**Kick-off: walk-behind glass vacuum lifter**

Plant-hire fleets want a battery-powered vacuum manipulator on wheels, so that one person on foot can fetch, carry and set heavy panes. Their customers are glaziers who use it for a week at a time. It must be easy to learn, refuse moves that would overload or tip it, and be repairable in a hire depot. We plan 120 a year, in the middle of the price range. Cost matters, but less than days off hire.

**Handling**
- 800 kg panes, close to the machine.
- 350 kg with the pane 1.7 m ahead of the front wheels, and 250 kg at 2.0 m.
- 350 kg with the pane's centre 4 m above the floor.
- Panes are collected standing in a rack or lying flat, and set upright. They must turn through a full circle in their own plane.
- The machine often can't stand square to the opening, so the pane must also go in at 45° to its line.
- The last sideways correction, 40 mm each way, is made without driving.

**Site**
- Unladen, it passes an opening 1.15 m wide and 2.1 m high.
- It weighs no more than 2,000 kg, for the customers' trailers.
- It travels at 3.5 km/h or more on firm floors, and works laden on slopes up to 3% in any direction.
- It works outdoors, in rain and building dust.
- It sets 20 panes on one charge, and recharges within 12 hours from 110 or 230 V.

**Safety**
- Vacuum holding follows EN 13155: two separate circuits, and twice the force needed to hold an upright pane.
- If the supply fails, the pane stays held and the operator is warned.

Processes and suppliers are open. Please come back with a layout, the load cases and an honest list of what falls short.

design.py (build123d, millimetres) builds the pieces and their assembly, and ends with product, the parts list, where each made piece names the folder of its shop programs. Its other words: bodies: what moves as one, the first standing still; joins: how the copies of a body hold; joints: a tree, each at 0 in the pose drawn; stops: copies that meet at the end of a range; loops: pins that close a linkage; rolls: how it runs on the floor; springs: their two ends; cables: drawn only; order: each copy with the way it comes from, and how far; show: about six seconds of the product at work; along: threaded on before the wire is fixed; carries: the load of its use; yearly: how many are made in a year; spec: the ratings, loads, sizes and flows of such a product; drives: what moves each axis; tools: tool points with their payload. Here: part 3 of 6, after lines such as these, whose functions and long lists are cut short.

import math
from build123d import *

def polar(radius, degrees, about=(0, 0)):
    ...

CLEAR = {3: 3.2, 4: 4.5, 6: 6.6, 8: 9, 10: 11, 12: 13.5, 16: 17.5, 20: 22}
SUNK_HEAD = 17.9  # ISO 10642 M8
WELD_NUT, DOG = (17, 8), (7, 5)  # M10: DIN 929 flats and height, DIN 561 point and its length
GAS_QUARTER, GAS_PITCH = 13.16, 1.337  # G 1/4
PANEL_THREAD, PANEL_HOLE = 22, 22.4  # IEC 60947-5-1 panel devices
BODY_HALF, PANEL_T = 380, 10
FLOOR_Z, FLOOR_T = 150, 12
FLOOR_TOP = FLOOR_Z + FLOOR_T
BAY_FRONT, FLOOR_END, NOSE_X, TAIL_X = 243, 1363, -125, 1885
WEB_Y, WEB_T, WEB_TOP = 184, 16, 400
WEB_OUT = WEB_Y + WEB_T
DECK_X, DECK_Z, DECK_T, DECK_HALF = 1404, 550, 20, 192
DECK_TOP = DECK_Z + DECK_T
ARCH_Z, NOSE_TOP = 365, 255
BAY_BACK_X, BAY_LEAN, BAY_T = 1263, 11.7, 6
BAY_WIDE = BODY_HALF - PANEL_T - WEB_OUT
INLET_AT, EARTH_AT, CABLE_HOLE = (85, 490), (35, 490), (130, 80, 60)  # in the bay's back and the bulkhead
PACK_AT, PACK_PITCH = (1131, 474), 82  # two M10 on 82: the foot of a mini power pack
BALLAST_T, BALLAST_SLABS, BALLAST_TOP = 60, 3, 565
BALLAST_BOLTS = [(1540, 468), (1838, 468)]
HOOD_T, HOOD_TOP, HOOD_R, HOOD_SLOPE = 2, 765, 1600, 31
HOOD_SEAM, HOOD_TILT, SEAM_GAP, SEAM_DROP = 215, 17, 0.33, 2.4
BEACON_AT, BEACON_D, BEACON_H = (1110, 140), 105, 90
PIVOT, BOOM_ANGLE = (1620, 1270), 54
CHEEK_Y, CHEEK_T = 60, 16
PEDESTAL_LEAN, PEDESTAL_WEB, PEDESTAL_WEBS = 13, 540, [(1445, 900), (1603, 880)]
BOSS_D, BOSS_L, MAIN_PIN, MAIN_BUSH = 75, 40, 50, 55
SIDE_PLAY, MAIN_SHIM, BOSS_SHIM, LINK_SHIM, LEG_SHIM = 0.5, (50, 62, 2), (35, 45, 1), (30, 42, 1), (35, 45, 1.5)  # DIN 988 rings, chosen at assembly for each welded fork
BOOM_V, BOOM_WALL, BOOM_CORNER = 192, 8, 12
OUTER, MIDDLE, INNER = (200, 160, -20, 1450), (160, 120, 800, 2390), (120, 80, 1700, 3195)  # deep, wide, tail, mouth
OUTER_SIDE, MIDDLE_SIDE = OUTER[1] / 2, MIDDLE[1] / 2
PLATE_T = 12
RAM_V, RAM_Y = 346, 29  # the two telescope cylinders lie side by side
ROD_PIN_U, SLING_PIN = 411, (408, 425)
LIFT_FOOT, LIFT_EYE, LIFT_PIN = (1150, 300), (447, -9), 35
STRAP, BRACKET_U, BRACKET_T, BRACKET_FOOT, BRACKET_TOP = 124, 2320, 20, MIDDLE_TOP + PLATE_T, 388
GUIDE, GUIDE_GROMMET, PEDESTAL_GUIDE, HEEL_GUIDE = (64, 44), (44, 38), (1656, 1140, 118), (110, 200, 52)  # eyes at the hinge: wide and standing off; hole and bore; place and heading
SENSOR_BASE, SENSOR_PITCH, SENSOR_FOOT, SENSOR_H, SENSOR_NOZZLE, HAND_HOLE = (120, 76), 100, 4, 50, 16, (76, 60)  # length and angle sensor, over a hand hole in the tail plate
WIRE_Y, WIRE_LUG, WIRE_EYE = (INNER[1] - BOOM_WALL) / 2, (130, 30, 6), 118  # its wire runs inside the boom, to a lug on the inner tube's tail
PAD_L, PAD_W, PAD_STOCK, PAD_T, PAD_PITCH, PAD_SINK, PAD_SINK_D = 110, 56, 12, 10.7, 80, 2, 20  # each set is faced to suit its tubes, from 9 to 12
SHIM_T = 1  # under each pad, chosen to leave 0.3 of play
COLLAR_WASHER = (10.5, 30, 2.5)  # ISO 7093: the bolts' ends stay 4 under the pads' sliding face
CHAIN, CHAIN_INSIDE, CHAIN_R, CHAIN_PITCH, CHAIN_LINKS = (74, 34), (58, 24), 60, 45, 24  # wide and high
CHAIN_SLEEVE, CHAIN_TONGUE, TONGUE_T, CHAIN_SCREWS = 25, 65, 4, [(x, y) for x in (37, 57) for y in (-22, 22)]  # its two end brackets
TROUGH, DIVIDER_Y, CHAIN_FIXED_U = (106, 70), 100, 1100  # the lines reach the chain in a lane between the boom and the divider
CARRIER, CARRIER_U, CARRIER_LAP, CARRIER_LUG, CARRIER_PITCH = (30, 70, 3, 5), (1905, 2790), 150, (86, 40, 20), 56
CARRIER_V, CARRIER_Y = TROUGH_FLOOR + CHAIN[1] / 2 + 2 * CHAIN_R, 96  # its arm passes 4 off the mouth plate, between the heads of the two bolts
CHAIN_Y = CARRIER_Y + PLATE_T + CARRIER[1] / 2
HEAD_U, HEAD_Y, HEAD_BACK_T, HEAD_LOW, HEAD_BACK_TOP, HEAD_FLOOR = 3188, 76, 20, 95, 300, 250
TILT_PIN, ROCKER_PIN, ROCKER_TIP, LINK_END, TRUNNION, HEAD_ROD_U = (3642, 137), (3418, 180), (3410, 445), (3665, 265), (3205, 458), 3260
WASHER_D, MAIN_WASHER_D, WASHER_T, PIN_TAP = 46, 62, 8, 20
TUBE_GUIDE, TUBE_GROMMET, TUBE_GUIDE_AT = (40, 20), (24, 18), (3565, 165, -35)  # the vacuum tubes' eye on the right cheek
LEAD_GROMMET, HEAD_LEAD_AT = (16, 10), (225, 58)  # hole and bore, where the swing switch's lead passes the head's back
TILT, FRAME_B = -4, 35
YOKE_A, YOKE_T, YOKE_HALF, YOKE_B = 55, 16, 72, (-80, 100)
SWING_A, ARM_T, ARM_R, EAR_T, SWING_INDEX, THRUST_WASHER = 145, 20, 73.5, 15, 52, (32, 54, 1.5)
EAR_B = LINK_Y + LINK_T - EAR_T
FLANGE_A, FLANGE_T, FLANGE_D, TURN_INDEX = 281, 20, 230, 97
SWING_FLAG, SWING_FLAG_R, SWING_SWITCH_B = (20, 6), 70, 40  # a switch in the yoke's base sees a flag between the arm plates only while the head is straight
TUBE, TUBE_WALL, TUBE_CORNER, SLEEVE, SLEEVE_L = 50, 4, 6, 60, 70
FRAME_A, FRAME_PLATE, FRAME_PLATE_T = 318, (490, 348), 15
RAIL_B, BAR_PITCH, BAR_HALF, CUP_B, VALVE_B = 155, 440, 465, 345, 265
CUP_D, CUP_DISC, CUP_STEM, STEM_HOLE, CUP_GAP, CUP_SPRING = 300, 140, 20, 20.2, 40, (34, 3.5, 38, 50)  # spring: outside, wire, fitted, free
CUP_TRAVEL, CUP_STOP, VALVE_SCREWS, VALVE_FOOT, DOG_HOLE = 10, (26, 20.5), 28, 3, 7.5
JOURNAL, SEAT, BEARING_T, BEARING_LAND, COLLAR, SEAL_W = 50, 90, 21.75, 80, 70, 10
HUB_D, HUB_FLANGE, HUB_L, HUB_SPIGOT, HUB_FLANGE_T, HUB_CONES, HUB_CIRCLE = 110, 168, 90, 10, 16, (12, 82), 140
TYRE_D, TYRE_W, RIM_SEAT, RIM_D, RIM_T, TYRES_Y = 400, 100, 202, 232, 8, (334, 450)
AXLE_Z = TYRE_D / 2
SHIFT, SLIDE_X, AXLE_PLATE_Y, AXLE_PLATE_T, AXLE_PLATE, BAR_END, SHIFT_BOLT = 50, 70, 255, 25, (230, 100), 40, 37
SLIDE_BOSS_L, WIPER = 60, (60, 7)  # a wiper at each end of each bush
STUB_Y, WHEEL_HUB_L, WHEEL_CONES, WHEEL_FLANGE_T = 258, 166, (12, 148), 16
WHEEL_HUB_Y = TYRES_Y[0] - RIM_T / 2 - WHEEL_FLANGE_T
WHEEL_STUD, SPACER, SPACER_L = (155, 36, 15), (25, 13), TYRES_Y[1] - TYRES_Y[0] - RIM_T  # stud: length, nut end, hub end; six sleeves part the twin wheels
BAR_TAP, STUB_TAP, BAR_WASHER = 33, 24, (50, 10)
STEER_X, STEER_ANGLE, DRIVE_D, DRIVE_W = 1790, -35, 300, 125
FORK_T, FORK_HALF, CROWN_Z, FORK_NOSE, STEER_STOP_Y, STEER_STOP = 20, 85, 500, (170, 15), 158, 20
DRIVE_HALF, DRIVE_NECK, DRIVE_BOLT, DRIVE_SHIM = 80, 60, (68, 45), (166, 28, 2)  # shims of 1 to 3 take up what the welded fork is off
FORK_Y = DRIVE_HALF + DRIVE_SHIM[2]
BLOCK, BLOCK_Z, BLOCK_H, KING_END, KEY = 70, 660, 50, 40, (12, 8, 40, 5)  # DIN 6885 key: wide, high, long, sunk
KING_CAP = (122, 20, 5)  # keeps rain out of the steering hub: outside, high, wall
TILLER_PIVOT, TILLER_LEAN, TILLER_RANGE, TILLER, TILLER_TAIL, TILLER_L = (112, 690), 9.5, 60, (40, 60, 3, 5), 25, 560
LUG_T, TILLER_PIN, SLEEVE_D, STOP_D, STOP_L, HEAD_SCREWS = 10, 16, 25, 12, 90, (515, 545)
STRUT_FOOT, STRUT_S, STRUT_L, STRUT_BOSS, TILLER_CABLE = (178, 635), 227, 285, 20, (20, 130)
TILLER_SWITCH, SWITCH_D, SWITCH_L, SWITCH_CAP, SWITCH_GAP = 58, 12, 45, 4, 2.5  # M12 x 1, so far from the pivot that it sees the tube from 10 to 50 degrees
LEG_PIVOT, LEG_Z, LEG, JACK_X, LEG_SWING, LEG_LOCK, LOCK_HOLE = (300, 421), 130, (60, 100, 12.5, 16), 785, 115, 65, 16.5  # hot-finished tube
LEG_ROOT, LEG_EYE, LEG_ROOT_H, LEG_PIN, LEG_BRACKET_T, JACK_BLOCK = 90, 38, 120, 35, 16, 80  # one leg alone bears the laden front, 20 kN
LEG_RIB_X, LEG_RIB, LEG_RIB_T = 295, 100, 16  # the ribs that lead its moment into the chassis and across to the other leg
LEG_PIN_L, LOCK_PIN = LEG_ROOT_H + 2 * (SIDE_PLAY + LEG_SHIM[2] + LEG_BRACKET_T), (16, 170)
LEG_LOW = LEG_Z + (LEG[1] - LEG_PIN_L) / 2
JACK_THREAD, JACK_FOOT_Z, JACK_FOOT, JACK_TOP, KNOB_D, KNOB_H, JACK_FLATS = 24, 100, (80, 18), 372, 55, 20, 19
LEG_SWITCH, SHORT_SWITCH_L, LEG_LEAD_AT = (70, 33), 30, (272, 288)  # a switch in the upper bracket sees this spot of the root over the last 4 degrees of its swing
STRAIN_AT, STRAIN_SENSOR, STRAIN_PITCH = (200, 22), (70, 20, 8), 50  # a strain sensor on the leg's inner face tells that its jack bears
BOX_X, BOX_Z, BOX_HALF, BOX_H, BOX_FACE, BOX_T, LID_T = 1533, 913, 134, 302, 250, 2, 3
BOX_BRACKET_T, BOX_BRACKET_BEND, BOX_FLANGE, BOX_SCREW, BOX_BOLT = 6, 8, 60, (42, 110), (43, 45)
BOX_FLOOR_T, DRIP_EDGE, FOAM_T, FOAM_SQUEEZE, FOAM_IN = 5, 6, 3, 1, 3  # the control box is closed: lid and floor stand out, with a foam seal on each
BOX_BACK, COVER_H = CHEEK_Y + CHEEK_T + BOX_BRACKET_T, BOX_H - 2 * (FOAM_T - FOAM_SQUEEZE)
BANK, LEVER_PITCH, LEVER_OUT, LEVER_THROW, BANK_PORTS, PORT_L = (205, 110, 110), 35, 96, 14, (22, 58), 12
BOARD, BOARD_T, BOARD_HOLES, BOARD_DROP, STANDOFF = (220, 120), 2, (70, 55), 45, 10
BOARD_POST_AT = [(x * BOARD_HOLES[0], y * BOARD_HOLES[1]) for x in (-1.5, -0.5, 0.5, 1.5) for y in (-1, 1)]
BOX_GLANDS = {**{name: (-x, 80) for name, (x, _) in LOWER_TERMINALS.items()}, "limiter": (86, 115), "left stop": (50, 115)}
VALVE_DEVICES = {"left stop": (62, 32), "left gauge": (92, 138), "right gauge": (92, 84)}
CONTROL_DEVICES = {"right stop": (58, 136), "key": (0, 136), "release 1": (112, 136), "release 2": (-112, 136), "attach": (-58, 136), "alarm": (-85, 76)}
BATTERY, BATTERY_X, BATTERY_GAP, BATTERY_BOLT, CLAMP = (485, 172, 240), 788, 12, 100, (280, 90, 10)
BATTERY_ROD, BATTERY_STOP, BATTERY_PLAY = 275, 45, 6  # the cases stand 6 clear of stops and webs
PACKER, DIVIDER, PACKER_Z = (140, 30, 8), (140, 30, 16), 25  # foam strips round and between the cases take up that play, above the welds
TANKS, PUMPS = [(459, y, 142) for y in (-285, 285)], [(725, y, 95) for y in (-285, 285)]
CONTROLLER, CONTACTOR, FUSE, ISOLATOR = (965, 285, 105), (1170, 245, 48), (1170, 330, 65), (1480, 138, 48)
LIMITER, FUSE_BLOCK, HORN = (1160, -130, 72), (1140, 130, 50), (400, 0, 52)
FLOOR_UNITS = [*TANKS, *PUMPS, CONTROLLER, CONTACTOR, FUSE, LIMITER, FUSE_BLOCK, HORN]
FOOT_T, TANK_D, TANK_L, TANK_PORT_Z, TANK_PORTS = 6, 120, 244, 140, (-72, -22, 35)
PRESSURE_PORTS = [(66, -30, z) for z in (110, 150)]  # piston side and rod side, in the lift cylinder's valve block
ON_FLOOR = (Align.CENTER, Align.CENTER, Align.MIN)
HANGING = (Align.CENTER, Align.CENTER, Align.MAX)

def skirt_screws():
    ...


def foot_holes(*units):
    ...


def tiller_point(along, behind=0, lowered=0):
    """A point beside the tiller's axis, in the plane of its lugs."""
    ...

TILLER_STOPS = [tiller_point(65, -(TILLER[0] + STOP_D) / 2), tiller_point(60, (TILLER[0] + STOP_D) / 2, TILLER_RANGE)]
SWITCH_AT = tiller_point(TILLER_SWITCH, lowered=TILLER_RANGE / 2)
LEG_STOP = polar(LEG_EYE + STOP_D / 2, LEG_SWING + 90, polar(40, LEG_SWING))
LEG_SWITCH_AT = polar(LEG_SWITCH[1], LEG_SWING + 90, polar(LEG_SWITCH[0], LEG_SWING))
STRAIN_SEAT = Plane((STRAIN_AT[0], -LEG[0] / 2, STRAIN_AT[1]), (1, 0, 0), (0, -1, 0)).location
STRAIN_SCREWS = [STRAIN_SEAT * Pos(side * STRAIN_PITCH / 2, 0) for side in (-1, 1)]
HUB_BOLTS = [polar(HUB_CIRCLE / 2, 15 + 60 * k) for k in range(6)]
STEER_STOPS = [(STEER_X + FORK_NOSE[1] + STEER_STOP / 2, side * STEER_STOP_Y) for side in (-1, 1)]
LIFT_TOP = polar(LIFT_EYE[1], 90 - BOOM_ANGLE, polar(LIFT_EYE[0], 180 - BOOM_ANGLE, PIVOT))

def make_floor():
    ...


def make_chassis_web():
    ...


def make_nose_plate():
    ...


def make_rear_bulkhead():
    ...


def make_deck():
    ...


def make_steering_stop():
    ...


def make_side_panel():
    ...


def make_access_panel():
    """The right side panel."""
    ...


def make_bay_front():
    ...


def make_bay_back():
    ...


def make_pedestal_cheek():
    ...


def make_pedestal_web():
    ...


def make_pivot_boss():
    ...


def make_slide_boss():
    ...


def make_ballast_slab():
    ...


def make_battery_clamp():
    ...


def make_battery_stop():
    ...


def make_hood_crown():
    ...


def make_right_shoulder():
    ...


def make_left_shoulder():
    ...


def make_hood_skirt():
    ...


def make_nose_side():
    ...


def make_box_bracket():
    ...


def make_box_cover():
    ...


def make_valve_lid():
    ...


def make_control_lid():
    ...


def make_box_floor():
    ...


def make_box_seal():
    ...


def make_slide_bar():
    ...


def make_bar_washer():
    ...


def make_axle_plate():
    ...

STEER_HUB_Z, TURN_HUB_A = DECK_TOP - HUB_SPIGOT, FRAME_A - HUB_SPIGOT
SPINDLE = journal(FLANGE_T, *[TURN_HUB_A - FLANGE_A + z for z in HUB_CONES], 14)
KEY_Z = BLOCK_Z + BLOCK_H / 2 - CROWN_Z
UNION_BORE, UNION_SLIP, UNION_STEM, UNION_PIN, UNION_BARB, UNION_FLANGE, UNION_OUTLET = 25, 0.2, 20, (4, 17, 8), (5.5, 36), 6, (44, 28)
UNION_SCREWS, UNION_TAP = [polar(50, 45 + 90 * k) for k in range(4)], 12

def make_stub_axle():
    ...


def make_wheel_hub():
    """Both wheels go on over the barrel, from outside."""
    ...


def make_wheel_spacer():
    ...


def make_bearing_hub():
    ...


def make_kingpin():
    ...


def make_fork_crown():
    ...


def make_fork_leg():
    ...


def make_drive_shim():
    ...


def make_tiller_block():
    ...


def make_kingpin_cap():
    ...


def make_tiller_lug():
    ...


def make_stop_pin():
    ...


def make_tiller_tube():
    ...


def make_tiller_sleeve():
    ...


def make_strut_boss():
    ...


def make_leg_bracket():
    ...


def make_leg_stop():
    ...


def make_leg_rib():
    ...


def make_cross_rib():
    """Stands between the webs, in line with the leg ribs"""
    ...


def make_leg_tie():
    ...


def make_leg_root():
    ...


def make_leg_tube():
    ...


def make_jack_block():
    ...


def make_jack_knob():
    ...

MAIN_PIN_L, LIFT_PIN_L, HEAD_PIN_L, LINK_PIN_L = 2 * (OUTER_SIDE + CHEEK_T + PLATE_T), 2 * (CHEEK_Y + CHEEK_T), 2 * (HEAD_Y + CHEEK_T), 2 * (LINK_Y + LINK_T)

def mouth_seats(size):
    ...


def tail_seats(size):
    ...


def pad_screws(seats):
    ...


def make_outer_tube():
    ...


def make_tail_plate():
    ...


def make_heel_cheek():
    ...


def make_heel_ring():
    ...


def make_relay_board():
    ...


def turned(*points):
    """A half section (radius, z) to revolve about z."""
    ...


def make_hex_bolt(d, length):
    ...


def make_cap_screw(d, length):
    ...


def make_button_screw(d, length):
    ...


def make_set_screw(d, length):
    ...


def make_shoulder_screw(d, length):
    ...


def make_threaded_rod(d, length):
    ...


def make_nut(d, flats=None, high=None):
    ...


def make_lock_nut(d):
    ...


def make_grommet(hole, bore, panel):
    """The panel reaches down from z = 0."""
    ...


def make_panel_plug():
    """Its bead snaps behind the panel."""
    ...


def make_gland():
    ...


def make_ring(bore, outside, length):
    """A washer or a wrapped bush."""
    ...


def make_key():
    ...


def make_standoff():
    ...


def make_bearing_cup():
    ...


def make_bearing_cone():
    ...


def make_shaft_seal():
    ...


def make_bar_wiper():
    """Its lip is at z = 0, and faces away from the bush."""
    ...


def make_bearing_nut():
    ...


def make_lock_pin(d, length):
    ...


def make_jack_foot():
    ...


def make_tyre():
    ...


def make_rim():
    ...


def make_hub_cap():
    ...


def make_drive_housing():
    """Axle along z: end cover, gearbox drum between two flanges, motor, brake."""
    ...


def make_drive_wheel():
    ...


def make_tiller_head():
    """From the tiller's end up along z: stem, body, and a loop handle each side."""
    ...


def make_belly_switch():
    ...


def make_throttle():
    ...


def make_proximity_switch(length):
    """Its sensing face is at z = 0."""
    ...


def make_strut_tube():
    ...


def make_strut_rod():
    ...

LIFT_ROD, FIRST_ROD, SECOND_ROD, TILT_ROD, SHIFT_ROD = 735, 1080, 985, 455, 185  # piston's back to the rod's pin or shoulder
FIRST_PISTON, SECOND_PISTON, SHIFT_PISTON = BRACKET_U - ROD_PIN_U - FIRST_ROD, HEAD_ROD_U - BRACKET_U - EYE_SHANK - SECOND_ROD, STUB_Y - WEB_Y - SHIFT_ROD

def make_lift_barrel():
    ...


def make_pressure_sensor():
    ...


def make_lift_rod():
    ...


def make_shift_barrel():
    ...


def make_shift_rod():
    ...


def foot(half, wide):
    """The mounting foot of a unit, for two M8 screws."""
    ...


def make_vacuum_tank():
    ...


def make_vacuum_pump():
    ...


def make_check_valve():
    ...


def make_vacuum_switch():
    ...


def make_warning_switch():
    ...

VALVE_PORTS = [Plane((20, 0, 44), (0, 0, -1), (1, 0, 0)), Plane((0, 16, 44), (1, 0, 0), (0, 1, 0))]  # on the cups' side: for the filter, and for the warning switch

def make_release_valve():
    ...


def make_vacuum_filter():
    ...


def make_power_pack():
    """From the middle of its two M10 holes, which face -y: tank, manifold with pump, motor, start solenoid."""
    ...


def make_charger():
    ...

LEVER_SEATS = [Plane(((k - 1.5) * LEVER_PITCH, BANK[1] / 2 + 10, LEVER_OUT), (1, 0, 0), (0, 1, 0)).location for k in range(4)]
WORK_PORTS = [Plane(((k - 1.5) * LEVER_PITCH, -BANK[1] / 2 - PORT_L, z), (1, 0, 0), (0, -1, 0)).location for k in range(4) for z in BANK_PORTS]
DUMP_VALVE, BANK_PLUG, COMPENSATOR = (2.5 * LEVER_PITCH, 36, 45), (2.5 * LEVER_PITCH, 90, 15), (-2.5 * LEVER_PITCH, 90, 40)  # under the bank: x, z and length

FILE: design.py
def make_valve_bank():
    """From its mounting face out along z; y is up."""
    with BuildPart() as bank:
        Box(*BANK, align=ON_FLOOR)
        with Locations((0, 0, LEVER_OUT)), GridLocations(LEVER_PITCH, 1, 4, 1):  # spool caps
            Cylinder(13, BANK[1] + 30, rotation=(90, 0, 0))
        with Locations(*[(x * LEVER_PITCH, -BANK[1] / 2, z) for x in (-2.5, -1.5, -0.5, 0.5, 1.5) for z in BANK_PORTS]):  # pump and tank, then two ports to a spool
            Cylinder(10, 2 * PORT_L, rotation=(90, 0, 0))
        with Locations(*WORK_PORTS):
            Hole(GAS_QUARTER / 2, 12)
        for (x, z, length), r in ((DUMP_VALVE, 15), (BANK_PLUG, 9), (COMPENSATOR, 13)):
            with Locations((x, -BANK[1] / 2, z)):
                Cylinder(r, length, rotation=(90, 0, 0), align=ON_FLOOR)
        with Locations(*LEVER_SEATS):  # the levers' ball seats
            Sphere(9.05, mode=Mode.SUBTRACT)
        with GridLocations(2 * BOX_BOLT[0], 1, 2, 1):
            Hole(CLEAR[10] / 2)
    return bank.part


def make_valve_lever():
    with BuildPart() as lever:
        revolve(turned((0, 0), (4.5, 0), (4.5, 127), (10, 152, 8), (9, 169, 6), (0, 169)), Axis.Z)
        Sphere(9)
    return lever.part


def make_battery():
    with BuildPart() as battery:
        with BuildSketch():
            RectangleRounded(BATTERY[0], BATTERY[1], 6)
        extrude(amount=BATTERY[2])
        with Locations((0, 0, BATTERY[2])), GridLocations(BATTERY[0] - 70, 1, 2, 1):  # M8 terminals
            Cylinder(10, 12, align=ON_FLOOR)
    return battery.part


def make_foam_strip(size):
    with BuildPart() as packer:
        Box(*size, align=ON_FLOOR)
    return packer.part


def unit(half, size, studs):
    """A boxed unit on its foot, with terminal studs on top."""
    with BuildPart() as part:
        add(foot(half, size[1]))
        Box(*size, align=ON_FLOOR)
        with Locations((0, 0, size[2])), GridLocations(size[0] / studs, 1, studs, 1):
            Cylinder(6, 14, align=ON_FLOOR)
    return part.part


def make_traction_controller():
    return unit(CONTROLLER[2], (180, 140, 62), 5)


def make_main_contactor():
    return unit(CONTACTOR[2], (66, 56, 95), 2)


def make_main_fuse():
    return unit(FUSE[2], (104, 40, 34), 2)


def make_fuse_block():
    return unit(FUSE_BLOCK[2], (75, 40, 30), 3)


def make_load_limiter():
    return unit(LIMITER[2], (120, 80, 45), 7)


def make_horn():
    with BuildPart() as horn:
        add(foot(HORN[2], 30))
        revolve(turned((0, 0), (22, 0), (22, 22), (38, 26), (38, 34), (30, 40, 10), (0, 40)), Axis.Z)
    return horn.part


def make_boom_sensor():
    with BuildPart() as sensor:
        Box(*SENSOR_BASE, SENSOR_FOOT, align=ON_FLOOR)
        with GridLocations(SENSOR_PITCH, 1, 2, 1):
            Hole(CLEAR[6] / 2)
        with BuildSketch():
            RectangleRounded(SENSOR_BASE[1], SENSOR_BASE[1], 12)
        extrude(amount=SENSOR_H)
        Cylinder(6, SENSOR_NOZZLE, align=HANGING)  # the wire's nozzle
    return sensor.part


def make_strain_sensor():
    length, wide, high = STRAIN_SENSOR
    with BuildPart() as sensor:
        with BuildSketch():
            RectangleRounded(length, wide, 3)
        extrude(amount=SENSOR_FOOT)
        Box(STRAIN_PITCH - wide, wide, high, align=ON_FLOOR)
        with GridLocations(STRAIN_PITCH, 1, 2, 1):
            Hole(CLEAR[6] / 2)
    return sensor.part


def make_chain_end(seat):
    """From the last link's pin along x. Its tongue lies on the outside of the loop, from z = seat."""
    with BuildPart() as end:
        with BuildSketch(Plane.YZ):
            Rectangle(*CHAIN)
            Rectangle(*CHAIN_INSIDE, mode=Mode.SUBTRACT)
        extrude(amount=CHAIN_SLEEVE)
        with Locations((0, 0, seat)):
            Box(CHAIN_TONGUE, CHAIN[0], TONGUE_T, align=(Align.MIN, Align.CENTER, Align.MIN))
        with Locations(*CHAIN_SCREWS):
            Hole(CLEAR[4] / 2)
    return end.part


def make_isolator():
    with BuildPart() as isolator:
        add(foot(ISOLATOR[2], 68))
        Box(68, 68, 44, align=ON_FLOOR)
        Cylinder(22, 54, align=ON_FLOOR)
        Box(52, 12, 72, align=ON_FLOOR)
    return isolator.part


def make_beacon():
    r = BEACON_D / 2
    with BuildPart() as beacon:
        revolve(turned((0, -18), (6, -18), (6, 0), (r, 0), (r, 16), (r - 3, 18), (r - 8, BEACON_H, 40), (0, BEACON_H)), Axis.Z)
    return beacon.part


def panel_device(*head, deep=45):
    """A 22 mm panel device: its head's half section over the panel, its thread and contacts under it."""
    r = PANEL_THREAD / 2
    with BuildPart() as device:
        revolve(turned((0, -deep), (r - 2, -deep), (r - 2, -14), (r, -14), (r, 0), *head), Axis.Z)
    return device.part


def make_stop_button():
    return panel_device((15, 0), (15, 11), (10, 11), (10, 20), (20, 22), (20, 36, 6), (0, 39))


def make_key_switch():
    with BuildPart() as switch:
        add(panel_device((15, 0), (15, 9, 2), (0, 9)))
        Box(22, 2.5, 36, align=ON_FLOOR)
    return switch.part


def make_push_button():
    return panel_device((15, 0), (15, 11, 2), (11, 11), (11, 9), (0, 9))


def make_mains_inlet():
    return panel_device((15, 0), (15, 4), (12, 4), (12, 8), (14, 8), (14, 22, 3), (0, 22))


def make_vacuum_gauge():
    return panel_device((25, 0), (25, 24, 2), (22, 24), (22, 21), (0, 21), deep=28)


def make_vacuum_alarm():
    return panel_device((15, 0), (15, 6), (13, 6), (13, 18, 6), (0, 18))


# ======== Where the pieces lie

FLIP = Rot(180, 0, 0)
SIDES = (-1, 1)


def frame(origin, x, z):
    return Plane(origin, x, z).location


def left_first(places):
    return sorted(places, key=lambda place: round(place.position.Y, 3))


def pair(plane, inner, t):
    """Two equal plates, inner from the middle."""
    return left_first([plane * Pos(0, 0, -inner - t), plane * Pos(0, 0, inner)])


def ends(axis, half):
    """The two ends of an axis, each with its z outward."""
    return left_first([axis * FLIP * Pos(0, 0, half), axis * Pos(0, 0, half)])


def between(plane, start, end, offset=0):
    """z runs from start to end in the plane, and y along its pins."""
    run = (end[0] - start[0], end[1] - start[1], 0)
    return plane * frame((*start, offset), (-run[1], run[0], 0), run)


def aimed(plane, start, end):
    return plane * Pos(*start) * Rot(0, 0, math.degrees(math.atan2(end[1] - start[1], end[0] - start[0])))


def across(plane, u, v, y=0):
    """A plate square to the boom: z along it, x across."""
    return plane * frame((u, v, y), (0, 1, 0), (1, 0, 0))


def eye(plane, u, v, heading, y):
    """A plate that stands on the plane, its z along the heading."""
    return across(plane * Pos(u, v) * Rot(0, 0, heading), -PANEL_T / 2, 0, y)


SIDE = Plane.XZ.location
BOOM = frame((PIVOT[0], 0, PIVOT[1]), (polar(1, 180 - BOOM_ANGLE)[0], 0, polar(1, 180 - BOOM_ANGLE)[1]), (0, 1, 0))
HEAD = BOOM * Pos(*TILT_PIN) * Rot(0, 0, TILT)
SWING = HEAD * frame((SWING_A, FRAME_B, 0), (1, 0, 0), (0, -1, 0))
FRAME = across(HEAD, 0, FRAME_B)
ROCKER, LINK = aimed(BOOM, ROCKER_PIN, ROCKER_TIP), aimed(BOOM, ROCKER_TIP, LINK_END)
AXLE = SIDE * Pos(0, AXLE_Z)
STEER = Pos(STEER_X, 0, 0) * Rot(0, 0, STEER_ANGLE)
DRIVE = STEER * frame((0, 0, DRIVE_D / 2), (-1, 0, 0), (0, 1, 0))

TILLER_AT = STEER * Pos(TILLER_PIVOT[0], 0, TILLER_PIVOT[1]) * Rot(0, TILLER_LEAN, 0)
TILLER_HEAD = TILLER_AT * Pos(0, 0, TILLER_L)
LEGS = [Pos(LEG_PIVOT[0], side * LEG_PIVOT[1], LEG_Z + LEG[1] / 2) * Rot(90 - 90 * side, 0, 0) for side in SIDES]
JACKS = [Pos(LEG_PIVOT[0] + JACK_X, side * LEG_PIVOT[1], 0) for side in SIDES]
BOXES = [Pos(BOX_X, 0, BOX_Z) * Rot(0, 0, turn) * SIDE * Pos(0, 0, CHEEK_Y + CHEEK_T) for turn in (0, 180)]
LIDS = [Pos(BOX_X, 0, BOX_Z + BOX_H / 2) * Rot(0, 0, turn) * Pos(0, BOX_BACK, 0) for turn in (180, 0)]
BANK_AT, BOARD_AT = BOXES[0] * Pos(0, BOX_BOLT[1], BOX_BRACKET_T), BOXES[1] * Pos(0, -BOARD_DROP, BOX_BRACKET_T + STANDOFF)
BOARD_POSTS = [BOARD_AT * Pos(*at) for at in BOARD_POST_AT]
DEVICES = {name: lid * Pos(*at, LID_T) for lid, devices in zip(LIDS, (VALVE_DEVICES, CONTROL_DEVICES)) for name, at in devices.items()}
BOX_FLOOR = LIDS[1] * Pos(0, 0, -BOX_H - BOX_FLOOR_T)
GLANDS = {name: BOX_FLOOR * Pos(*at) * FLIP for name, at in BOX_GLANDS.items()}
PANELS = pair(SIDE, BODY_HALF - PANEL_T, PANEL_T)
BAY_PLATES = [frame((BAY_T * (side < 0), side * WEB_OUT, 0), (0, side, 0), (side, 0, 0)) for side in SIDES]
BAY_BACKS = [Pos(BAY_BACK_X, 0, FLOOR_TOP) * Rot(0, BAY_LEAN, 0) * Pos(-BAY_T, 0, 0) * plate for plate in BAY_PLATES]
INLET, EARTH = BAY_BACKS[1] * Pos(*INLET_AT, BAY_T), BAY_BACKS[1] * Pos(*EARTH_AT) * FLIP
BULKHEAD = frame((DECK_X, 0, (FLOOR_TOP + DECK_Z) / 2), (0, 1, 0), (1, 0, 0))

SLIDE_BOSSES = [end for x in SIDES for end in ends(AXLE * Pos(x * SLIDE_X, 0), WEB_OUT - SLIDE_BOSS_L)]
WIPERS = [place for boss in SLIDE_BOSSES for place in (boss, boss * Pos(0, 0, SLIDE_BOSS_L) * FLIP)]
PIVOT_BOSSES = ends(SIDE * Pos(*PIVOT), OUTER_SIDE - MAIN_SHIM[2] - SIDE_PLAY - BOSS_L)
BAR_ENDS = [end for x in SIDES for end in ends(AXLE * Pos(x * SLIDE_X, 0), AXLE_PLATE_Y + AXLE_PLATE_T)]
BALLAST_SEATS = [end for at in BALLAST_BOLTS for end in ends(SIDE * Pos(*at), BODY_HALF)]
HUBS = [*ends(AXLE, WHEEL_HUB_Y), Pos(STEER_X, 0, STEER_HUB_Z), FRAME * Pos(0, 0, TURN_HUB_A)]  # left, right, steering, frame
CONES = [WHEEL_CONES, WHEEL_CONES, HUB_CONES, HUB_CONES]
BEARINGS = [place for hub, (a, b) in zip(HUBS, CONES) for place in (hub * Pos(0, 0, a + BEARING_T) * FLIP, hub * Pos(0, 0, b - BEARING_T))]
WHEELS = [hub * Pos(0, 0, y - WHEEL_HUB_Y) for hub in HUBS[:2] for y in TYRES_Y]
WHEEL_STUDS = [hub * Pos(*at, WHEEL_FLANGE_T) for hub in HUBS[:2] for at in HUB_BOLTS]
UNION_AT, STEM_AT = HUBS[3] * Pos(0, 0, HUB_L), FRAME * Pos(0, 0, FLANGE_A + SPINDLE[-1][2])

LIFT = between(SIDE, LIFT_FOOT, LIFT_TOP)
PRESSURE_SENSORS = [LIFT * frame(port, (1, 0, 0), (0, -1, 0)) for port in PRESSURE_PORTS]
FIRST_RAM, SECOND_RAM = BOOM * frame((BRACKET_U, RAM_V, -RAM_Y), (0, 1, 0), (-1, 0, 0)), across(BOOM, BRACKET_U, RAM_V, RAM_Y)
ROD_EYE = SECOND_RAM * Pos(0, 0, SECOND_PISTON + SECOND_ROD)
TILT_RAM, SHIFT_RAM = between(BOOM, TRUNNION, ROCKER_TIP), frame((0, -WEB_Y, AXLE_Z), (0, 0, 1), (0, -1, 0))
LUG_FACE = BLOCK / 2 + LUG_T
STRUT_TOP = tiller_point(STRUT_S)
STRUT, STRUT_ROD = between(STEER * SIDE, STRUT_TOP, STRUT_FOOT, -LUG_FACE - 6), between(STEER * SIDE, STRUT_FOOT, STRUT_TOP, -LUG_FACE - 6)
TRUNNIONS = ends(BOOM * Pos(*TRUNNION), 0.5)
SWING_LOCK, TURN_LOCK = SWING * Pos(0, SWING_INDEX, -EAR_B - EAR_T) * FLIP, FRAME * Pos(-TURN_INDEX, 0, FLANGE_A) * FLIP
LOCK_PINS = [Pos(LEG_LOCK, 0, 0) * Pos(leg.position) for leg in LEGS]
SWITCH = STEER * SIDE * Pos(*SWITCH_AT, TILLER[1] / 2 + SWITCH_GAP)
POSITION_SWITCHES = [*[Pos(leg.position) * Pos(LEG_SWITCH_AT[0], side * LEG_SWITCH_AT[1], LEG_PIN_L / 2 - LEG_BRACKET_T) for leg, side in zip(LEGS, SIDES)],
                     across(HEAD, SWING_A - SWING_FLAG_R - SWITCH_GAP, SWING_SWITCH_B) * FLIP]  # left leg, right leg, swing
SWITCH_NUTS = [STEER * SIDE * Pos(*SWITCH_AT, LUG_FACE), *[switch * Pos(0, 0, LEG_BRACKET_T) for switch in POSITION_SWITCHES[:2]], across(HEAD, YOKE_A, SWING_SWITCH_B) * FLIP]
STRAIN_SENSORS, LEAD_GLANDS = [leg * STRAIN_SEAT for leg in LEGS], [end * FLIP for end in ends(SIDE * Pos(*LEG_LEAD_AT), BODY_HALF - PANEL_T)]
WIRE_LUG_AT = BOOM * Pos(INNER[2], BOOM_V, WIRE_Y - WIRE_LUG[2] / 2)
TAIL_PLATE = across(BOOM, OUTER[2] - BAY_T, BOOM_V)
SENSOR = TAIL_PLATE * Pos(0, WIRE_Y) * FLIP
GUIDES_AT = [eye(SIDE, *PEDESTAL_GUIDE, -CHEEK_Y - CHEEK_T - GUIDE[1]) * Rot(0, 0, 180), eye(BOOM, *HEEL_GUIDE, OUTER_SIDE + CHEEK_T + GUIDE[1])]
TUBE_EYE, HEAD_GROMMET = eye(BOOM, *TUBE_GUIDE_AT, HEAD_Y + CHEEK_T + TUBE_GUIDE[1]), across(BOOM, INNER[3] + HEAD_BACK_T, *HEAD_LEAD_AT)
CHAIN_FIXED = BOOM * frame((CHAIN_FIXED_U, CARRIER_V - 2 * CHAIN_R, CHAIN_Y), (1, 0, 0), (0, -1, 0))
CHAIN_MOVING = BOOM * frame((CARRIER_U[0] - CHAIN_SLEEVE, CARRIER_V, CHAIN_Y), (1, 0, 0), (0, 1, 0))
CARRIER_SEAT = BOOM * Pos(HEAD_U - CARRIER_LUG[0] / 2, CARRIER_V - CARRIER[0] / 2, CARRIER_Y)
LINK_BOSSES = [BOOM * Pos(*ROCKER_PIN), HEAD]
MOUTH_SEATS = [BOOM * seat for size in (OUTER, MIDDLE) for seat in mouth_seats(size)]
TAIL_SEATS = [BOOM * seat for size in (MIDDLE, INNER) for seat in tail_seats(size)]

TUBE_A, BAR_Y = FRAME_A + TUBE / 2, [k * BAR_PITCH for k in (-1.5, -0.5, 0.5, 1.5)]
CUP_ROWS = [FRAME * Pos(0, y, 0) * Rot(0, 0, 90 - 90 * side) for y in BAR_Y for side in SIDES]
SLEEVES = [FRAME * Pos(side * RAIL_B, y, TUBE_A - (SLEEVE - TUBE) / 2 + TUBE_WALL) for y in (BAR_Y[0], BAR_Y[3]) for side in SIDES]
CUPS = [FRAME * Pos(side * CUP_B, y, FRAME_A + TUBE + CUP_GAP) for y in BAR_Y for side in SIDES]
CUP_VALVES = [row * Pos(VALVE_B, 0, FRAME_A) * FLIP for row in CUP_ROWS]

BATTERIES = [Pos(BATTERY_X, side * (BATTERY[1] + BATTERY_GAP) / 2, FLOOR_TOP) for side in SIDES]
*PACKERS, DIVIDER_AT = [BATTERIES[n] * Rot(0, 0, 90 * k) * Plane.YZ.offset(BATTERY[k % 2] / 2).location * Pos(0, PACKER_Z) for n, k in ((0, 0), (0, 2), (0, 3), (1, 0), (1, 1), (1, 2), (0, 1))]
TANKS_AT = [Pos(x, y, FLOOR_TOP) for x, y, _ in TANKS]
RELEASE_VALVES = [tank * Pos(TANK_PORTS[2], 0, TANK_PORT_Z) for tank in TANKS_AT]
FILTERS, WARNING_SWITCHES = ([valve * port.location for valve in RELEASE_VALVES] for port in VALVE_PORTS)
PACK, CHARGER = (Pos(PACK_AT[0], 0, PACK_AT[1]) * Rot(0, 0, turn) * Pos(0, PANEL_T - BODY_HALF, 0) for turn in (0, 180))

PINS = {  # each has a washer and a screw at both ends
    "Lift pin-1": (SIDE * Pos(*LIFT_FOOT), LIFT_PIN_L), "Lift pin-2": (BOOM * Pos(*LIFT_EYE), LIFT_PIN_L),
    "Cross pin-1": (BOOM * Pos(ROD_PIN_U, RAM_V), HEAD_PIN_L), "Cross pin-2": (BOOM * Pos(*SLING_PIN), HEAD_PIN_L), "Cross pin-3": (BOOM * Pos(HEAD_ROD_U, RAM_V), HEAD_PIN_L),
    "Head pin-1": (BOOM * Pos(*ROCKER_PIN), HEAD_PIN_L), "Head pin-2": (HEAD, HEAD_PIN_L),
    "Link pin-1": (BOOM * Pos(*ROCKER_TIP), LINK_PIN_L), "Link pin-2": (BOOM * Pos(*LINK_END), LINK_PIN_L), "Link pin-3": (SWING, LINK_PIN_L),
    "Leg pin-1": (LEGS[0] * FLIP, LEG_PIN_L), "Leg pin-2": (LEGS[1], LEG_PIN_L)}
PIN_WASHERS = [*[end for axis, length in PINS.values() for end in ends(axis, length / 2)], STEER * Pos(0, 0, BLOCK_Z + BLOCK_H)]
MAIN_WASHERS = ends(BOOM, MAIN_PIN_L / 2)

SCREWS = {
    "Pin screw, thread lock": [washer * Pos(0, 0, WASHER_T) for washer in PIN_WASHERS + MAIN_WASHERS],
    "Ballast bolt": [seat * Pos(0, 0, 4) for seat in BALLAST_SEATS],
    "Ballast nut": [seat * Pos(0, 0, WEB_Y - BODY_HALF) * FLIP for seat in BALLAST_SEATS],
    "Hood screw": [end for at in skirt_screws() for end in ends(SIDE * Pos(*at), BODY_HALF + HOOD_T)],
    "Panel screw": [end for x in SIDES for end in ends(SIDE * Pos(PACK_AT[0] + x * PACK_PITCH / 2, PACK_AT[1]), BODY_HALF)],
    "Unit screw, thread lock": [*[Pos(*at, FLOOR_TOP + FOOT_T) for at in foot_holes(*FLOOR_UNITS)], *[Pos(*at, DECK_TOP + FOOT_T) for at in foot_holes(ISOLATOR)]],
    "Battery rod": [Pos(BATTERY_X + x * BATTERY_BOLT, 0, FLOOR_Z + BATTERY_ROD) for x in SIDES],
    "Battery nut": [Pos(BATTERY_X + x * BATTERY_BOLT, 0, FLOOR_TOP + BATTERY[2] + CLAMP[2]) for x in SIDES],
    "Box screw": [box * frame((x * (BOX_HALF + BOX_T), y * BOX_SCREW[1], BOX_SCREW[0]), (0, 1, 0), (x, 0, 0)) for box in BOXES for x in SIDES for y in SIDES],
    "Bank bolt": [BANK_AT * Pos(x * BOX_BOLT[0], 0, BANK[2]) for x in SIDES],
    "Bracket bolt": [BOXES[1] * Pos(x * BOX_BOLT[0], BOX_BOLT[1], BOX_BRACKET_T) for x in SIDES],
    "Board screw": [post * Pos(0, 0, BOARD_T) for post in BOARD_POSTS],
    "Bar bolt, thread lock": [end * Pos(0, 0, BAR_WASHER[1]) for end in BAR_ENDS],
    "Shift screw, thread lock": [SHIFT_RAM * Pos(x * SHIFT_BOLT, 0, -14) * FLIP for x in SIDES],
    "Wheel stud, thread lock": [stud * Pos(0, 0, WHEEL_STUD[0] - WHEEL_STUD[2]) for stud in WHEEL_STUDS],
    "Wheel nut": [stud * Pos(0, 0, SPACER_L + 2 * RIM_T) for stud in WHEEL_STUDS],
    "Hub bolt, thread lock": [hub * Pos(*at, HUB_SPIGOT + HUB_FLANGE_T) for hub in HUBS[2:] for at in HUB_BOLTS],
    "Drive bolt, thread lock": [end for x in SIDES for end in ends(DRIVE * Pos(x * DRIVE_BOLT[0], DRIVE_BOLT[1]), FORK_Y + FORK_T)],
    "Head screw": [TILLER_AT * frame((TILLER[0] / 2, 0, z), (0, 1, 0), (1, 0, 0)) for z in HEAD_SCREWS],
    "Strut stud": [STEER * SIDE * Pos(*at, -LUG_FACE - 12) * FLIP for at in (STRUT_FOOT, STRUT_TOP)],
    "Knob screw, thread lock": [jack * frame((JACK_FLATS / 2 + 16, 0, JACK_TOP - KNOB_H / 2), (0, 1, 0), (1, 0, 0)) for jack in JACKS],
    "Collar bolt, thread lock": [seat * Pos(0, 0, PLATE_T + COLLAR_WASHER[2]) for seat in pad_screws(MOUTH_SEATS)],
    "Sensor screw": [*[SENSOR * Pos(x * SENSOR_PITCH / 2, 0, SENSOR_FOOT) for x in SIDES], *[leg * at * Pos(0, 0, SENSOR_FOOT) for leg in LEGS for at in STRAIN_SCREWS]],
    "Chain screw, thread lock": [*[CHAIN_FIXED * Pos(*at, CHAIN[1] / 2 - TONGUE_T) * FLIP for at in CHAIN_SCREWS], *[CHAIN_MOVING * Pos(*at, CARRIER[0] / 2 + TONGUE_T) for at in CHAIN_SCREWS]],
    "Carrier screw, thread lock": [CARRIER_SEAT * Pos(x * CARRIER_PITCH / 2, 0, PLATE_T) for x in SIDES],
    "Union screw": [UNION_AT * Pos(*at, UNION_FLANGE) for at in UNION_SCREWS],
    "Tail pad screw, thread lock": [seat * Pos(0, 0, SHIM_T + PAD_T - PAD_SINK - (PAD_SINK_D - SUNK_HEAD) / 2) for seat in pad_screws(TAIL_SEATS)],
    "Trunnion bolt, thread lock": [end * Pos(0, 0, HEAD_Y + 5) for end in TRUNNIONS],
    "Clamp screw": [sleeve * Pos(0, 0, (SLEEVE - TUBE) / 2 - TUBE_WALL - TUBE / 2 - 25 + DOG[1]) * FLIP for sleeve in SLEEVES],
    "Valve screw": [valve * Pos(0, y * VALVE_SCREWS / 2, VALVE_FOOT) for valve in CUP_VALVES for y in SIDES],
    "Earth screw": [EARTH * Pos(0, 0, 2)],
    "Cup stem": [cup * Pos(0, 0, -TUBE - CUP_GAP) * FLIP for cup in CUPS]}


def each(piece, places):
    return [place * piece for place in places]


def pins(piece, name):
    return [axis * piece for copy, (axis, _) in PINS.items() if copy.startswith(name)]


if __name__ == "__main__":
    assembly = Compound(children=[
        Pos(0, 0, FLOOR_Z) * make_floor(),  # Floor-1
        *each(make_chassis_web(), pair(SIDE, WEB_Y, WEB_T)),  # Chassis web
        frame((NOSE_X, 0, (FLOOR_Z + NOSE_TOP) / 2), (0, 1, 0), (1, 0, 0)) * make_nose_plate(),  # Nose plate-1
        BULKHEAD * make_rear_bulkhead(),  # Rear bulkhead-1
        BULKHEAD * Pos(*CABLE_HOLE[:2], WEB_T) * make_grommet(CABLE_HOLE[2], 50, WEB_T),  # Bulkhead grommet-1
        Pos(0, 0, DECK_Z) * make_deck(),  # Deck-1
        PANELS[0] * make_side_panel(),  # Side panel-1
        PANELS[1] * make_access_panel(),  # Access panel-1
        PANELS[1] * Pos(*LIFT_FOOT) * FLIP * make_panel_plug(),  # Panel plug-1
        *each(make_bay_front(), [Pos(BAY_FRONT, 0, FLOOR_TOP) * p for p in BAY_PLATES]),  # Bay front
        *each(make_bay_back(), BAY_BACKS),  # Bay back
        *each(make_leg_rib(), [frame((LEG_RIB_X - LEG_RIB_T / 2, side * (WEB_OUT + BAY_WIDE / 2), FLOOR_TOP + LEG_RIB / 2), (0, 1, 0), (1, 0, 0)) for side in SIDES]),  # Leg rib
        frame((LEG_RIB_X - LEG_RIB_T / 2, 0, FLOOR_TOP + LEG_RIB / 2), (0, 1, 0), (1, 0, 0)) * make_cross_rib(),  # Cross rib-1
        frame((LEG_RIB_X - LEG_RIB_T / 2, 0, (LEG_LOW + FLOOR_Z) / 2), (0, 1, 0), (1, 0, 0)) * make_leg_tie(),  # Leg tie-1
        *each(make_pedestal_cheek(), pair(SIDE, CHEEK_Y, CHEEK_T)),  # Pedestal cheek
        *each(make_pedestal_web(), [Pos(x, 0, z) * Rot(0, PEDESTAL_LEAN, 0) * frame((-PANEL_T / 2, 0, 0), (0, 1, 0), (1, 0, 0)) for x, z in PEDESTAL_WEBS]),  # Pedestal web
        *each(make_slide_boss(), SLIDE_BOSSES),  # Slide boss
        *each(make_pivot_boss(), PIVOT_BOSSES),  # Pivot boss
        *each(make_ring(MAIN_PIN, MAIN_BUSH, BOSS_L), [*[boss * Pos(0, 0, (SLIDE_BOSS_L - BOSS_L) / 2) for boss in SLIDE_BOSSES], *PIVOT_BOSSES]),  # Pivot bush
        *each(make_bar_wiper(), WIPERS),  # Bar wiper
        *each(make_steering_stop(), [Pos(*at, CROWN_Z) for at in STEER_STOPS]),  # Steering stop
        *each(make_ballast_slab(), [p for k in range(BALLAST_SLABS) for p in pair(SIDE, WEB_OUT + k * BALLAST_T, BALLAST_T)]),  # Ballast slab
        *each(make_ring(22, 60, 4), BALLAST_SEATS),  # Ballast washer
        *each(make_hex_bolt(20, 220), SCREWS["Ballast bolt"]),  # Ballast bolt
        *each(make_nut(20), SCREWS["Ballast nut"]),  # Ballast nut

        Pos(0, 0, HOOD_TOP) * make_hood_crown(),  # Hood crown-1
        Pos(0, -HOOD_SEAM, HOOD_TOP) * Rot(HOOD_TILT, 0, 0) * make_left_shoulder(),  # Left shoulder-1
        Pos(0, HOOD_SEAM, HOOD_TOP) * Rot(-HOOD_TILT, 0, 0) * make_right_shoulder(),  # Right shoulder-1
        *each(make_hood_skirt(), pair(SIDE, BODY_HALF, HOOD_T)),  # Hood skirt
        *each(make_nose_side(), pair(SIDE, WEB_OUT, HOOD_T)),  # Nose side
        *each(make_button_screw(6, 12), SCREWS["Hood screw"]),  # Hood screw
        Pos(*BEACON_AT, HOOD_TOP) * make_beacon(),  # Beacon-1
        Pos(*BEACON_AT, HOOD_TOP - HOOD_T) * FLIP * make_lock_nut(12),  # Beacon nut-1

        *each(make_battery(), BATTERIES),  # Battery
        *each(make_foam_strip(PACKER), PACKERS),  # Battery packer
        DIVIDER_AT * make_foam_strip(DIVIDER),  # Battery divider-1
        Pos(BATTERY_X, 0, FLOOR_TOP + BATTERY[2]) * make_battery_clamp(),  # Battery clamp-1
        *each(make_battery_stop(), [Pos(BATTERY_X, 0, FLOOR_TOP) * Rot(0, 0, turn) * Plane.YZ.offset(BATTERY[0] / 2 + BATTERY_PLAY).location for turn in (180, 0)]),  # Battery stop
        *each(make_threaded_rod(8, BATTERY_ROD), SCREWS["Battery rod"]),  # Battery rod
        *each(make_lock_nut(8), SCREWS["Battery nut"]),  # Battery nut
        PACK * make_power_pack(),  # Power pack-1
        CHARGER * make_charger(),  # Charger-1
        INLET * make_mains_inlet(),  # Mains inlet-1
        EARTH * make_ring(6.4, 12, 2),  # Earth lug-1
        *each(make_button_screw(6, 8), SCREWS["Earth screw"]),  # Earth screw
        *each(make_button_screw(10, 25), SCREWS["Panel screw"]),  # Panel screw
        Pos(*CONTROLLER[:2], FLOOR_TOP) * make_traction_controller(),  # Traction controller-1
        Pos(*CONTACTOR[:2], FLOOR_TOP) * make_main_contactor(),  # Main contactor-1
        Pos(*FUSE[:2], FLOOR_TOP) * make_main_fuse(),  # Main fuse-1
        Pos(*FUSE_BLOCK[:2], FLOOR_TOP) * make_fuse_block(),  # Fuse block-1
        Pos(*LIMITER[:2], FLOOR_TOP) * make_load_limiter(),  # Load limiter-1
        Pos(*HORN[:2], FLOOR_TOP) * make_horn(),  # Horn-1
        Pos(*ISOLATOR[:2], DECK_TOP) * make_isolator(),  # Isolator-1
        *each(make_vacuum_tank(), TANKS_AT),  # Vacuum tank
        *each(make_vacuum_pump(), [Pos(x, y, FLOOR_TOP) for x, y, _ in PUMPS]),  # Vacuum pump
        *each(make_vacuum_switch(), [tank * Pos(TANK_PORTS[0], 0, TANK_PORT_Z) for tank in TANKS_AT]),  # Vacuum switch
        *each(make_check_valve(), [tank * Pos(TANK_PORTS[1], 0, TANK_PORT_Z) for tank in TANKS_AT]),  # Check valve
        *each(make_release_valve(), RELEASE_VALVES),  # Release valve
        *each(make_vacuum_filter(), FILTERS),  # Vacuum filter
        *each(make_warning_switch(), WARNING_SWITCHES),  # Warning switch
        *each(make_cap_screw(8, 16), SCREWS["Unit screw, thread lock"]),  # Unit screw, thread lock

        *each(make_box_bracket(), BOXES),  # Box bracket
        *each(make_box_cover(), [box * Pos(0, 0, BOX_FACE - CHEEK_Y - CHEEK_T) * Rot(0, 180, 0) for box in BOXES]),  # Box cover
        LIDS[0] * make_valve_lid(),  # Valve lid-1
        LIDS[1] * make_control_lid(),  # Control lid-1
        BOX_FLOOR * make_box_floor(),  # Box floor-1
        *each(make_box_seal(), [LIDS[1] * Pos(0, 0, z) for z in (-BOX_H, -FOAM_T)]),  # Box seal
        *each(make_gland(), GLANDS.values()),  # Cable gland
        *each(make_button_screw(6, 10), SCREWS["Box screw"]),  # Box screw
        BANK_AT * make_valve_bank(),  # Valve bank-1
        *each(make_valve_lever(), [BANK_AT * seat for seat in LEVER_SEATS]),  # Valve lever
        *each(make_cap_screw(10, 130), SCREWS["Bank bolt"]),  # Bank bolt
        *each(make_cap_screw(10, 20), SCREWS["Bracket bolt"]),  # Bracket bolt
        BOARD_AT * make_relay_board(),  # Relay board-1
        *each(make_standoff(), [post * Pos(0, 0, -STANDOFF) for post in BOARD_POSTS]),  # Standoff
        *each(make_button_screw(3, 6), SCREWS["Board screw"]),  # Board screw
        *each(make_stop_button(), [DEVICES["left stop"], DEVICES["right stop"]]),  # Emergency stop button

        DEVICES["key"] * make_key_switch(),  # Key switch-1
        *each(make_push_button(), [DEVICES["release 1"], DEVICES["release 2"]]),  # Release button
        DEVICES["attach"] * make_push_button(),  # Attach button-1
        *each(make_vacuum_gauge(), [DEVICES["left gauge"], DEVICES["right gauge"]]),  # Vacuum gauge
        DEVICES["alarm"] * make_vacuum_alarm(),  # Vacuum alarm-1
        *each(make_nut(PANEL_THREAD, 27, 6), [*[p * Pos(0, 0, -LID_T) * FLIP for p in DEVICES.values()], INLET * Pos(0, 0, -BAY_T) * FLIP]),  # Panel nut

        *each(make_slide_bar(), [AXLE * Pos(x * SLIDE_X, 0) for x in SIDES]),  # Slide bar
        *each(make_axle_plate(), ends(AXLE, AXLE_PLATE_Y)),  # Axle plate
        *each(make_stub_axle(), ends(AXLE, STUB_Y)),  # Stub axle
        *each(make_bar_washer(), BAR_ENDS),  # Bar washer
        *each(make_hex_bolt(16, 40), SCREWS["Bar bolt, thread lock"]),  # Bar bolt, thread lock
        SHIFT_RAM * make_shift_barrel(),  # Shift barrel-1
        SHIFT_RAM * Pos(0, 0, SHIFT_PISTON) * make_shift_rod(),  # Shift rod-1
        *each(make_cap_screw(8, 25), SCREWS["Shift screw, thread lock"]),  # Shift screw, thread lock
        *each(make_wheel_hub(), HUBS[:2]),  # Wheel hub
        *each(make_bearing_hub(), HUBS[2:]),  # Bearing hub
        *each(make_bearing_cup(), BEARINGS),  # Bearing cup
        *each(make_bearing_cone(), BEARINGS),  # Bearing cone
        *each(make_shaft_seal(), HUBS),  # Shaft seal
        *each(make_bearing_nut(), [hub * Pos(0, 0, cones[1]) for hub, cones in zip(HUBS, CONES)]),  # Bearing nut
        *each(make_hub_cap(), [hub * Pos(0, 0, WHEEL_HUB_L) for hub in HUBS[:2]]),  # Hub cap
        *each(make_tyre(), WHEELS),  # Tyre
        *each(make_rim(), WHEELS),  # Rim
        *each(make_threaded_rod(12, WHEEL_STUD[0]), SCREWS["Wheel stud, thread lock"]),  # Wheel stud, thread lock
        *each(make_wheel_spacer(), [stud * Pos(0, 0, RIM_T) for stud in WHEEL_STUDS]),  # Wheel spacer
        *each(make_lock_nut(12), SCREWS["Wheel nut"]),  # Wheel nut
        *each(make_cap_screw(12, 30), SCREWS["Hub bolt, thread lock"]),  # Hub bolt, thread lock

        STEER * Pos(0, 0, CROWN_Z) * make_kingpin(),  # Kingpin-1
        STEER * Pos(0, 0, CROWN_Z) * make_fork_crown(),  # Fork crown-1
        *each(make_fork_leg(), pair(STEER * SIDE * Pos(0, DRIVE_D / 2), FORK_Y, FORK_T)),  # Fork leg
        DRIVE * make_drive_housing(),  # Drive motor-1
        DRIVE * make_drive_wheel(),  # Drive wheel-1
        *each(make_drive_shim(), pair(DRIVE * Pos(0, DRIVE_BOLT[1]), DRIVE_HALF, DRIVE_SHIM[2])),  # Drive shim
        *each(make_cap_screw(12, 35), SCREWS["Drive bolt, thread lock"]),  # Drive bolt, thread lock
        STEER * frame((KING_END / 2 - KEY[3], 0, CROWN_Z + KEY_Z), (0, 0, 1), (1, 0, 0)) * make_key(),  # Kingpin key-1
        STEER * Pos(0, 0, BLOCK_Z) * make_tiller_block(),  # Tiller block-1
        STEER * Pos(0, 0, BLOCK_Z - KING_CAP[1]) * make_kingpin_cap(),  # Kingpin cap-1
        *each(make_tiller_lug(), pair(STEER * SIDE, BLOCK / 2, LUG_T)),  # Tiller lug
        *each(make_stop_pin(), [STEER * SIDE * Pos(*at) for at in TILLER_STOPS]),  # Stop pin
        SWITCH * make_proximity_switch(SWITCH_L),  # Tiller switch-1
        *each(make_proximity_switch(SHORT_SWITCH_L), POSITION_SWITCHES),  # Position switch
        *each(make_nut(SWITCH_D, 17, 4), SWITCH_NUTS),  # Switch nut
        STEER * SIDE * Pos(*TILLER_PIVOT, LUG_FACE) * make_shoulder_screw(TILLER_PIN, 2 * LUG_FACE),  # Tiller pivot-1
        STEER * SIDE * Pos(*TILLER_PIVOT, -LUG_FACE) * FLIP * make_lock_nut(12),  # Tiller nut-1
        TILLER_AT * make_tiller_tube(),  # Tiller tube-1
        TILLER_AT * frame((-TILLER[0] / 2, 0, TILLER_CABLE[1]), (0, 1, 0), (-1, 0, 0)) * make_grommet(TILLER_CABLE[0], 15, TILLER[2]),  # Tiller grommet-1
        TILLER_AT * SIDE * make_tiller_sleeve(),  # Tiller sleeve-1
        TILLER_AT * frame((0, TILLER[1] / 2, STRUT_S), (1, 0, 0), (0, 1, 0)) * make_strut_boss(),  # Strut boss-1
        STRUT * make_strut_tube(),  # Gas spring tube-1
        STRUT_ROD * make_strut_rod(),  # Gas spring rod-1
        *each(make_shoulder_screw(8, 12), SCREWS["Strut stud"]),  # Strut stud
        TILLER_HEAD * make_tiller_head(),  # Tiller head-1
        TILLER_HEAD * Pos(0, 0, 262) * make_belly_switch(),  # Belly switch-1
        *each(make_throttle(), [TILLER_HEAD * frame((0, side * 63, 254), (-side, 0, 0), (0, side, 0)) for side in SIDES]),  # Throttle
        *each(make_button_screw(8, 16), SCREWS["Head screw"]),  # Head screw

        *each(make_leg_bracket(), [leg * Pos(0, 0, z) for leg in LEGS for z in (-LEG_PIN_L / 2, LEG_PIN_L / 2 - LEG_BRACKET_T)]),  # Leg bracket
        *each(make_leg_stop(), [leg * Pos(*LEG_STOP) for leg in LEGS]),  # Leg stop
        *each(make_leg_root(), [leg * Pos(0, 0, -LEG_ROOT_H / 2) for leg in LEGS]),  # Leg root
        *each(make_ring(*LEG_SHIM), [end for leg in LEGS for end in ends(leg, LEG_ROOT_H / 2 + SIDE_PLAY)]),  # Leg shim
        *each(make_leg_tube(), LEGS),  # Leg tube
        *each(make_strain_sensor(), STRAIN_SENSORS),  # Strain sensor
        *each(make_gland(), LEAD_GLANDS),  # Lead gland
        *each(make_jack_block(), [leg * Pos(JACK_X, 0) for leg in LEGS]),  # Jack block
        *each(make_lock_pin(*LOCK_PIN), [pin * Pos(0, 0, LEG_PIN_L / 2) for pin in LOCK_PINS]),  # Lock pin
        *each(make_jack_foot(), [jack * Pos(0, 0, JACK_FOOT_Z) for jack in JACKS]),  # Jack spindle
        *each(make_jack_knob(), [jack * Pos(0, 0, JACK_TOP - KNOB_H) for jack in JACKS]),  # Jack knob
        *each(make_set_screw(8, 16), SCREWS["Knob screw, thread lock"]),  # Knob screw, thread lock

        LIFT * make_lift_barrel(),  # Lift barrel-1
        *each(make_pressure_sensor(), PRESSURE_SENSORS),  # Pressure sensor
        LIFT * Pos(0, 0, math.dist(LIFT_FOOT, LIFT_TOP) - LIFT_ROD) * make_lift_rod(),  # Lift rod-1
        BOOM * make_outer_tube(),  # Outer tube-1
        TAIL_PLATE * make_tail_plate(),  # Tail plate-1
        *each(make_heel_cheek(), pair(BOOM, OUTER_SIDE, CHEEK_T)),  # Heel cheek
        *each(make_heel_ring(), pair(BOOM, OUTER_SIDE + CHEEK_T, PLATE_T)),  # Heel ring
        *each(make_ring(*MAIN_SHIM), ends(BOOM, OUTER_SIDE - MAIN_SHIM[2])),  # Main shim
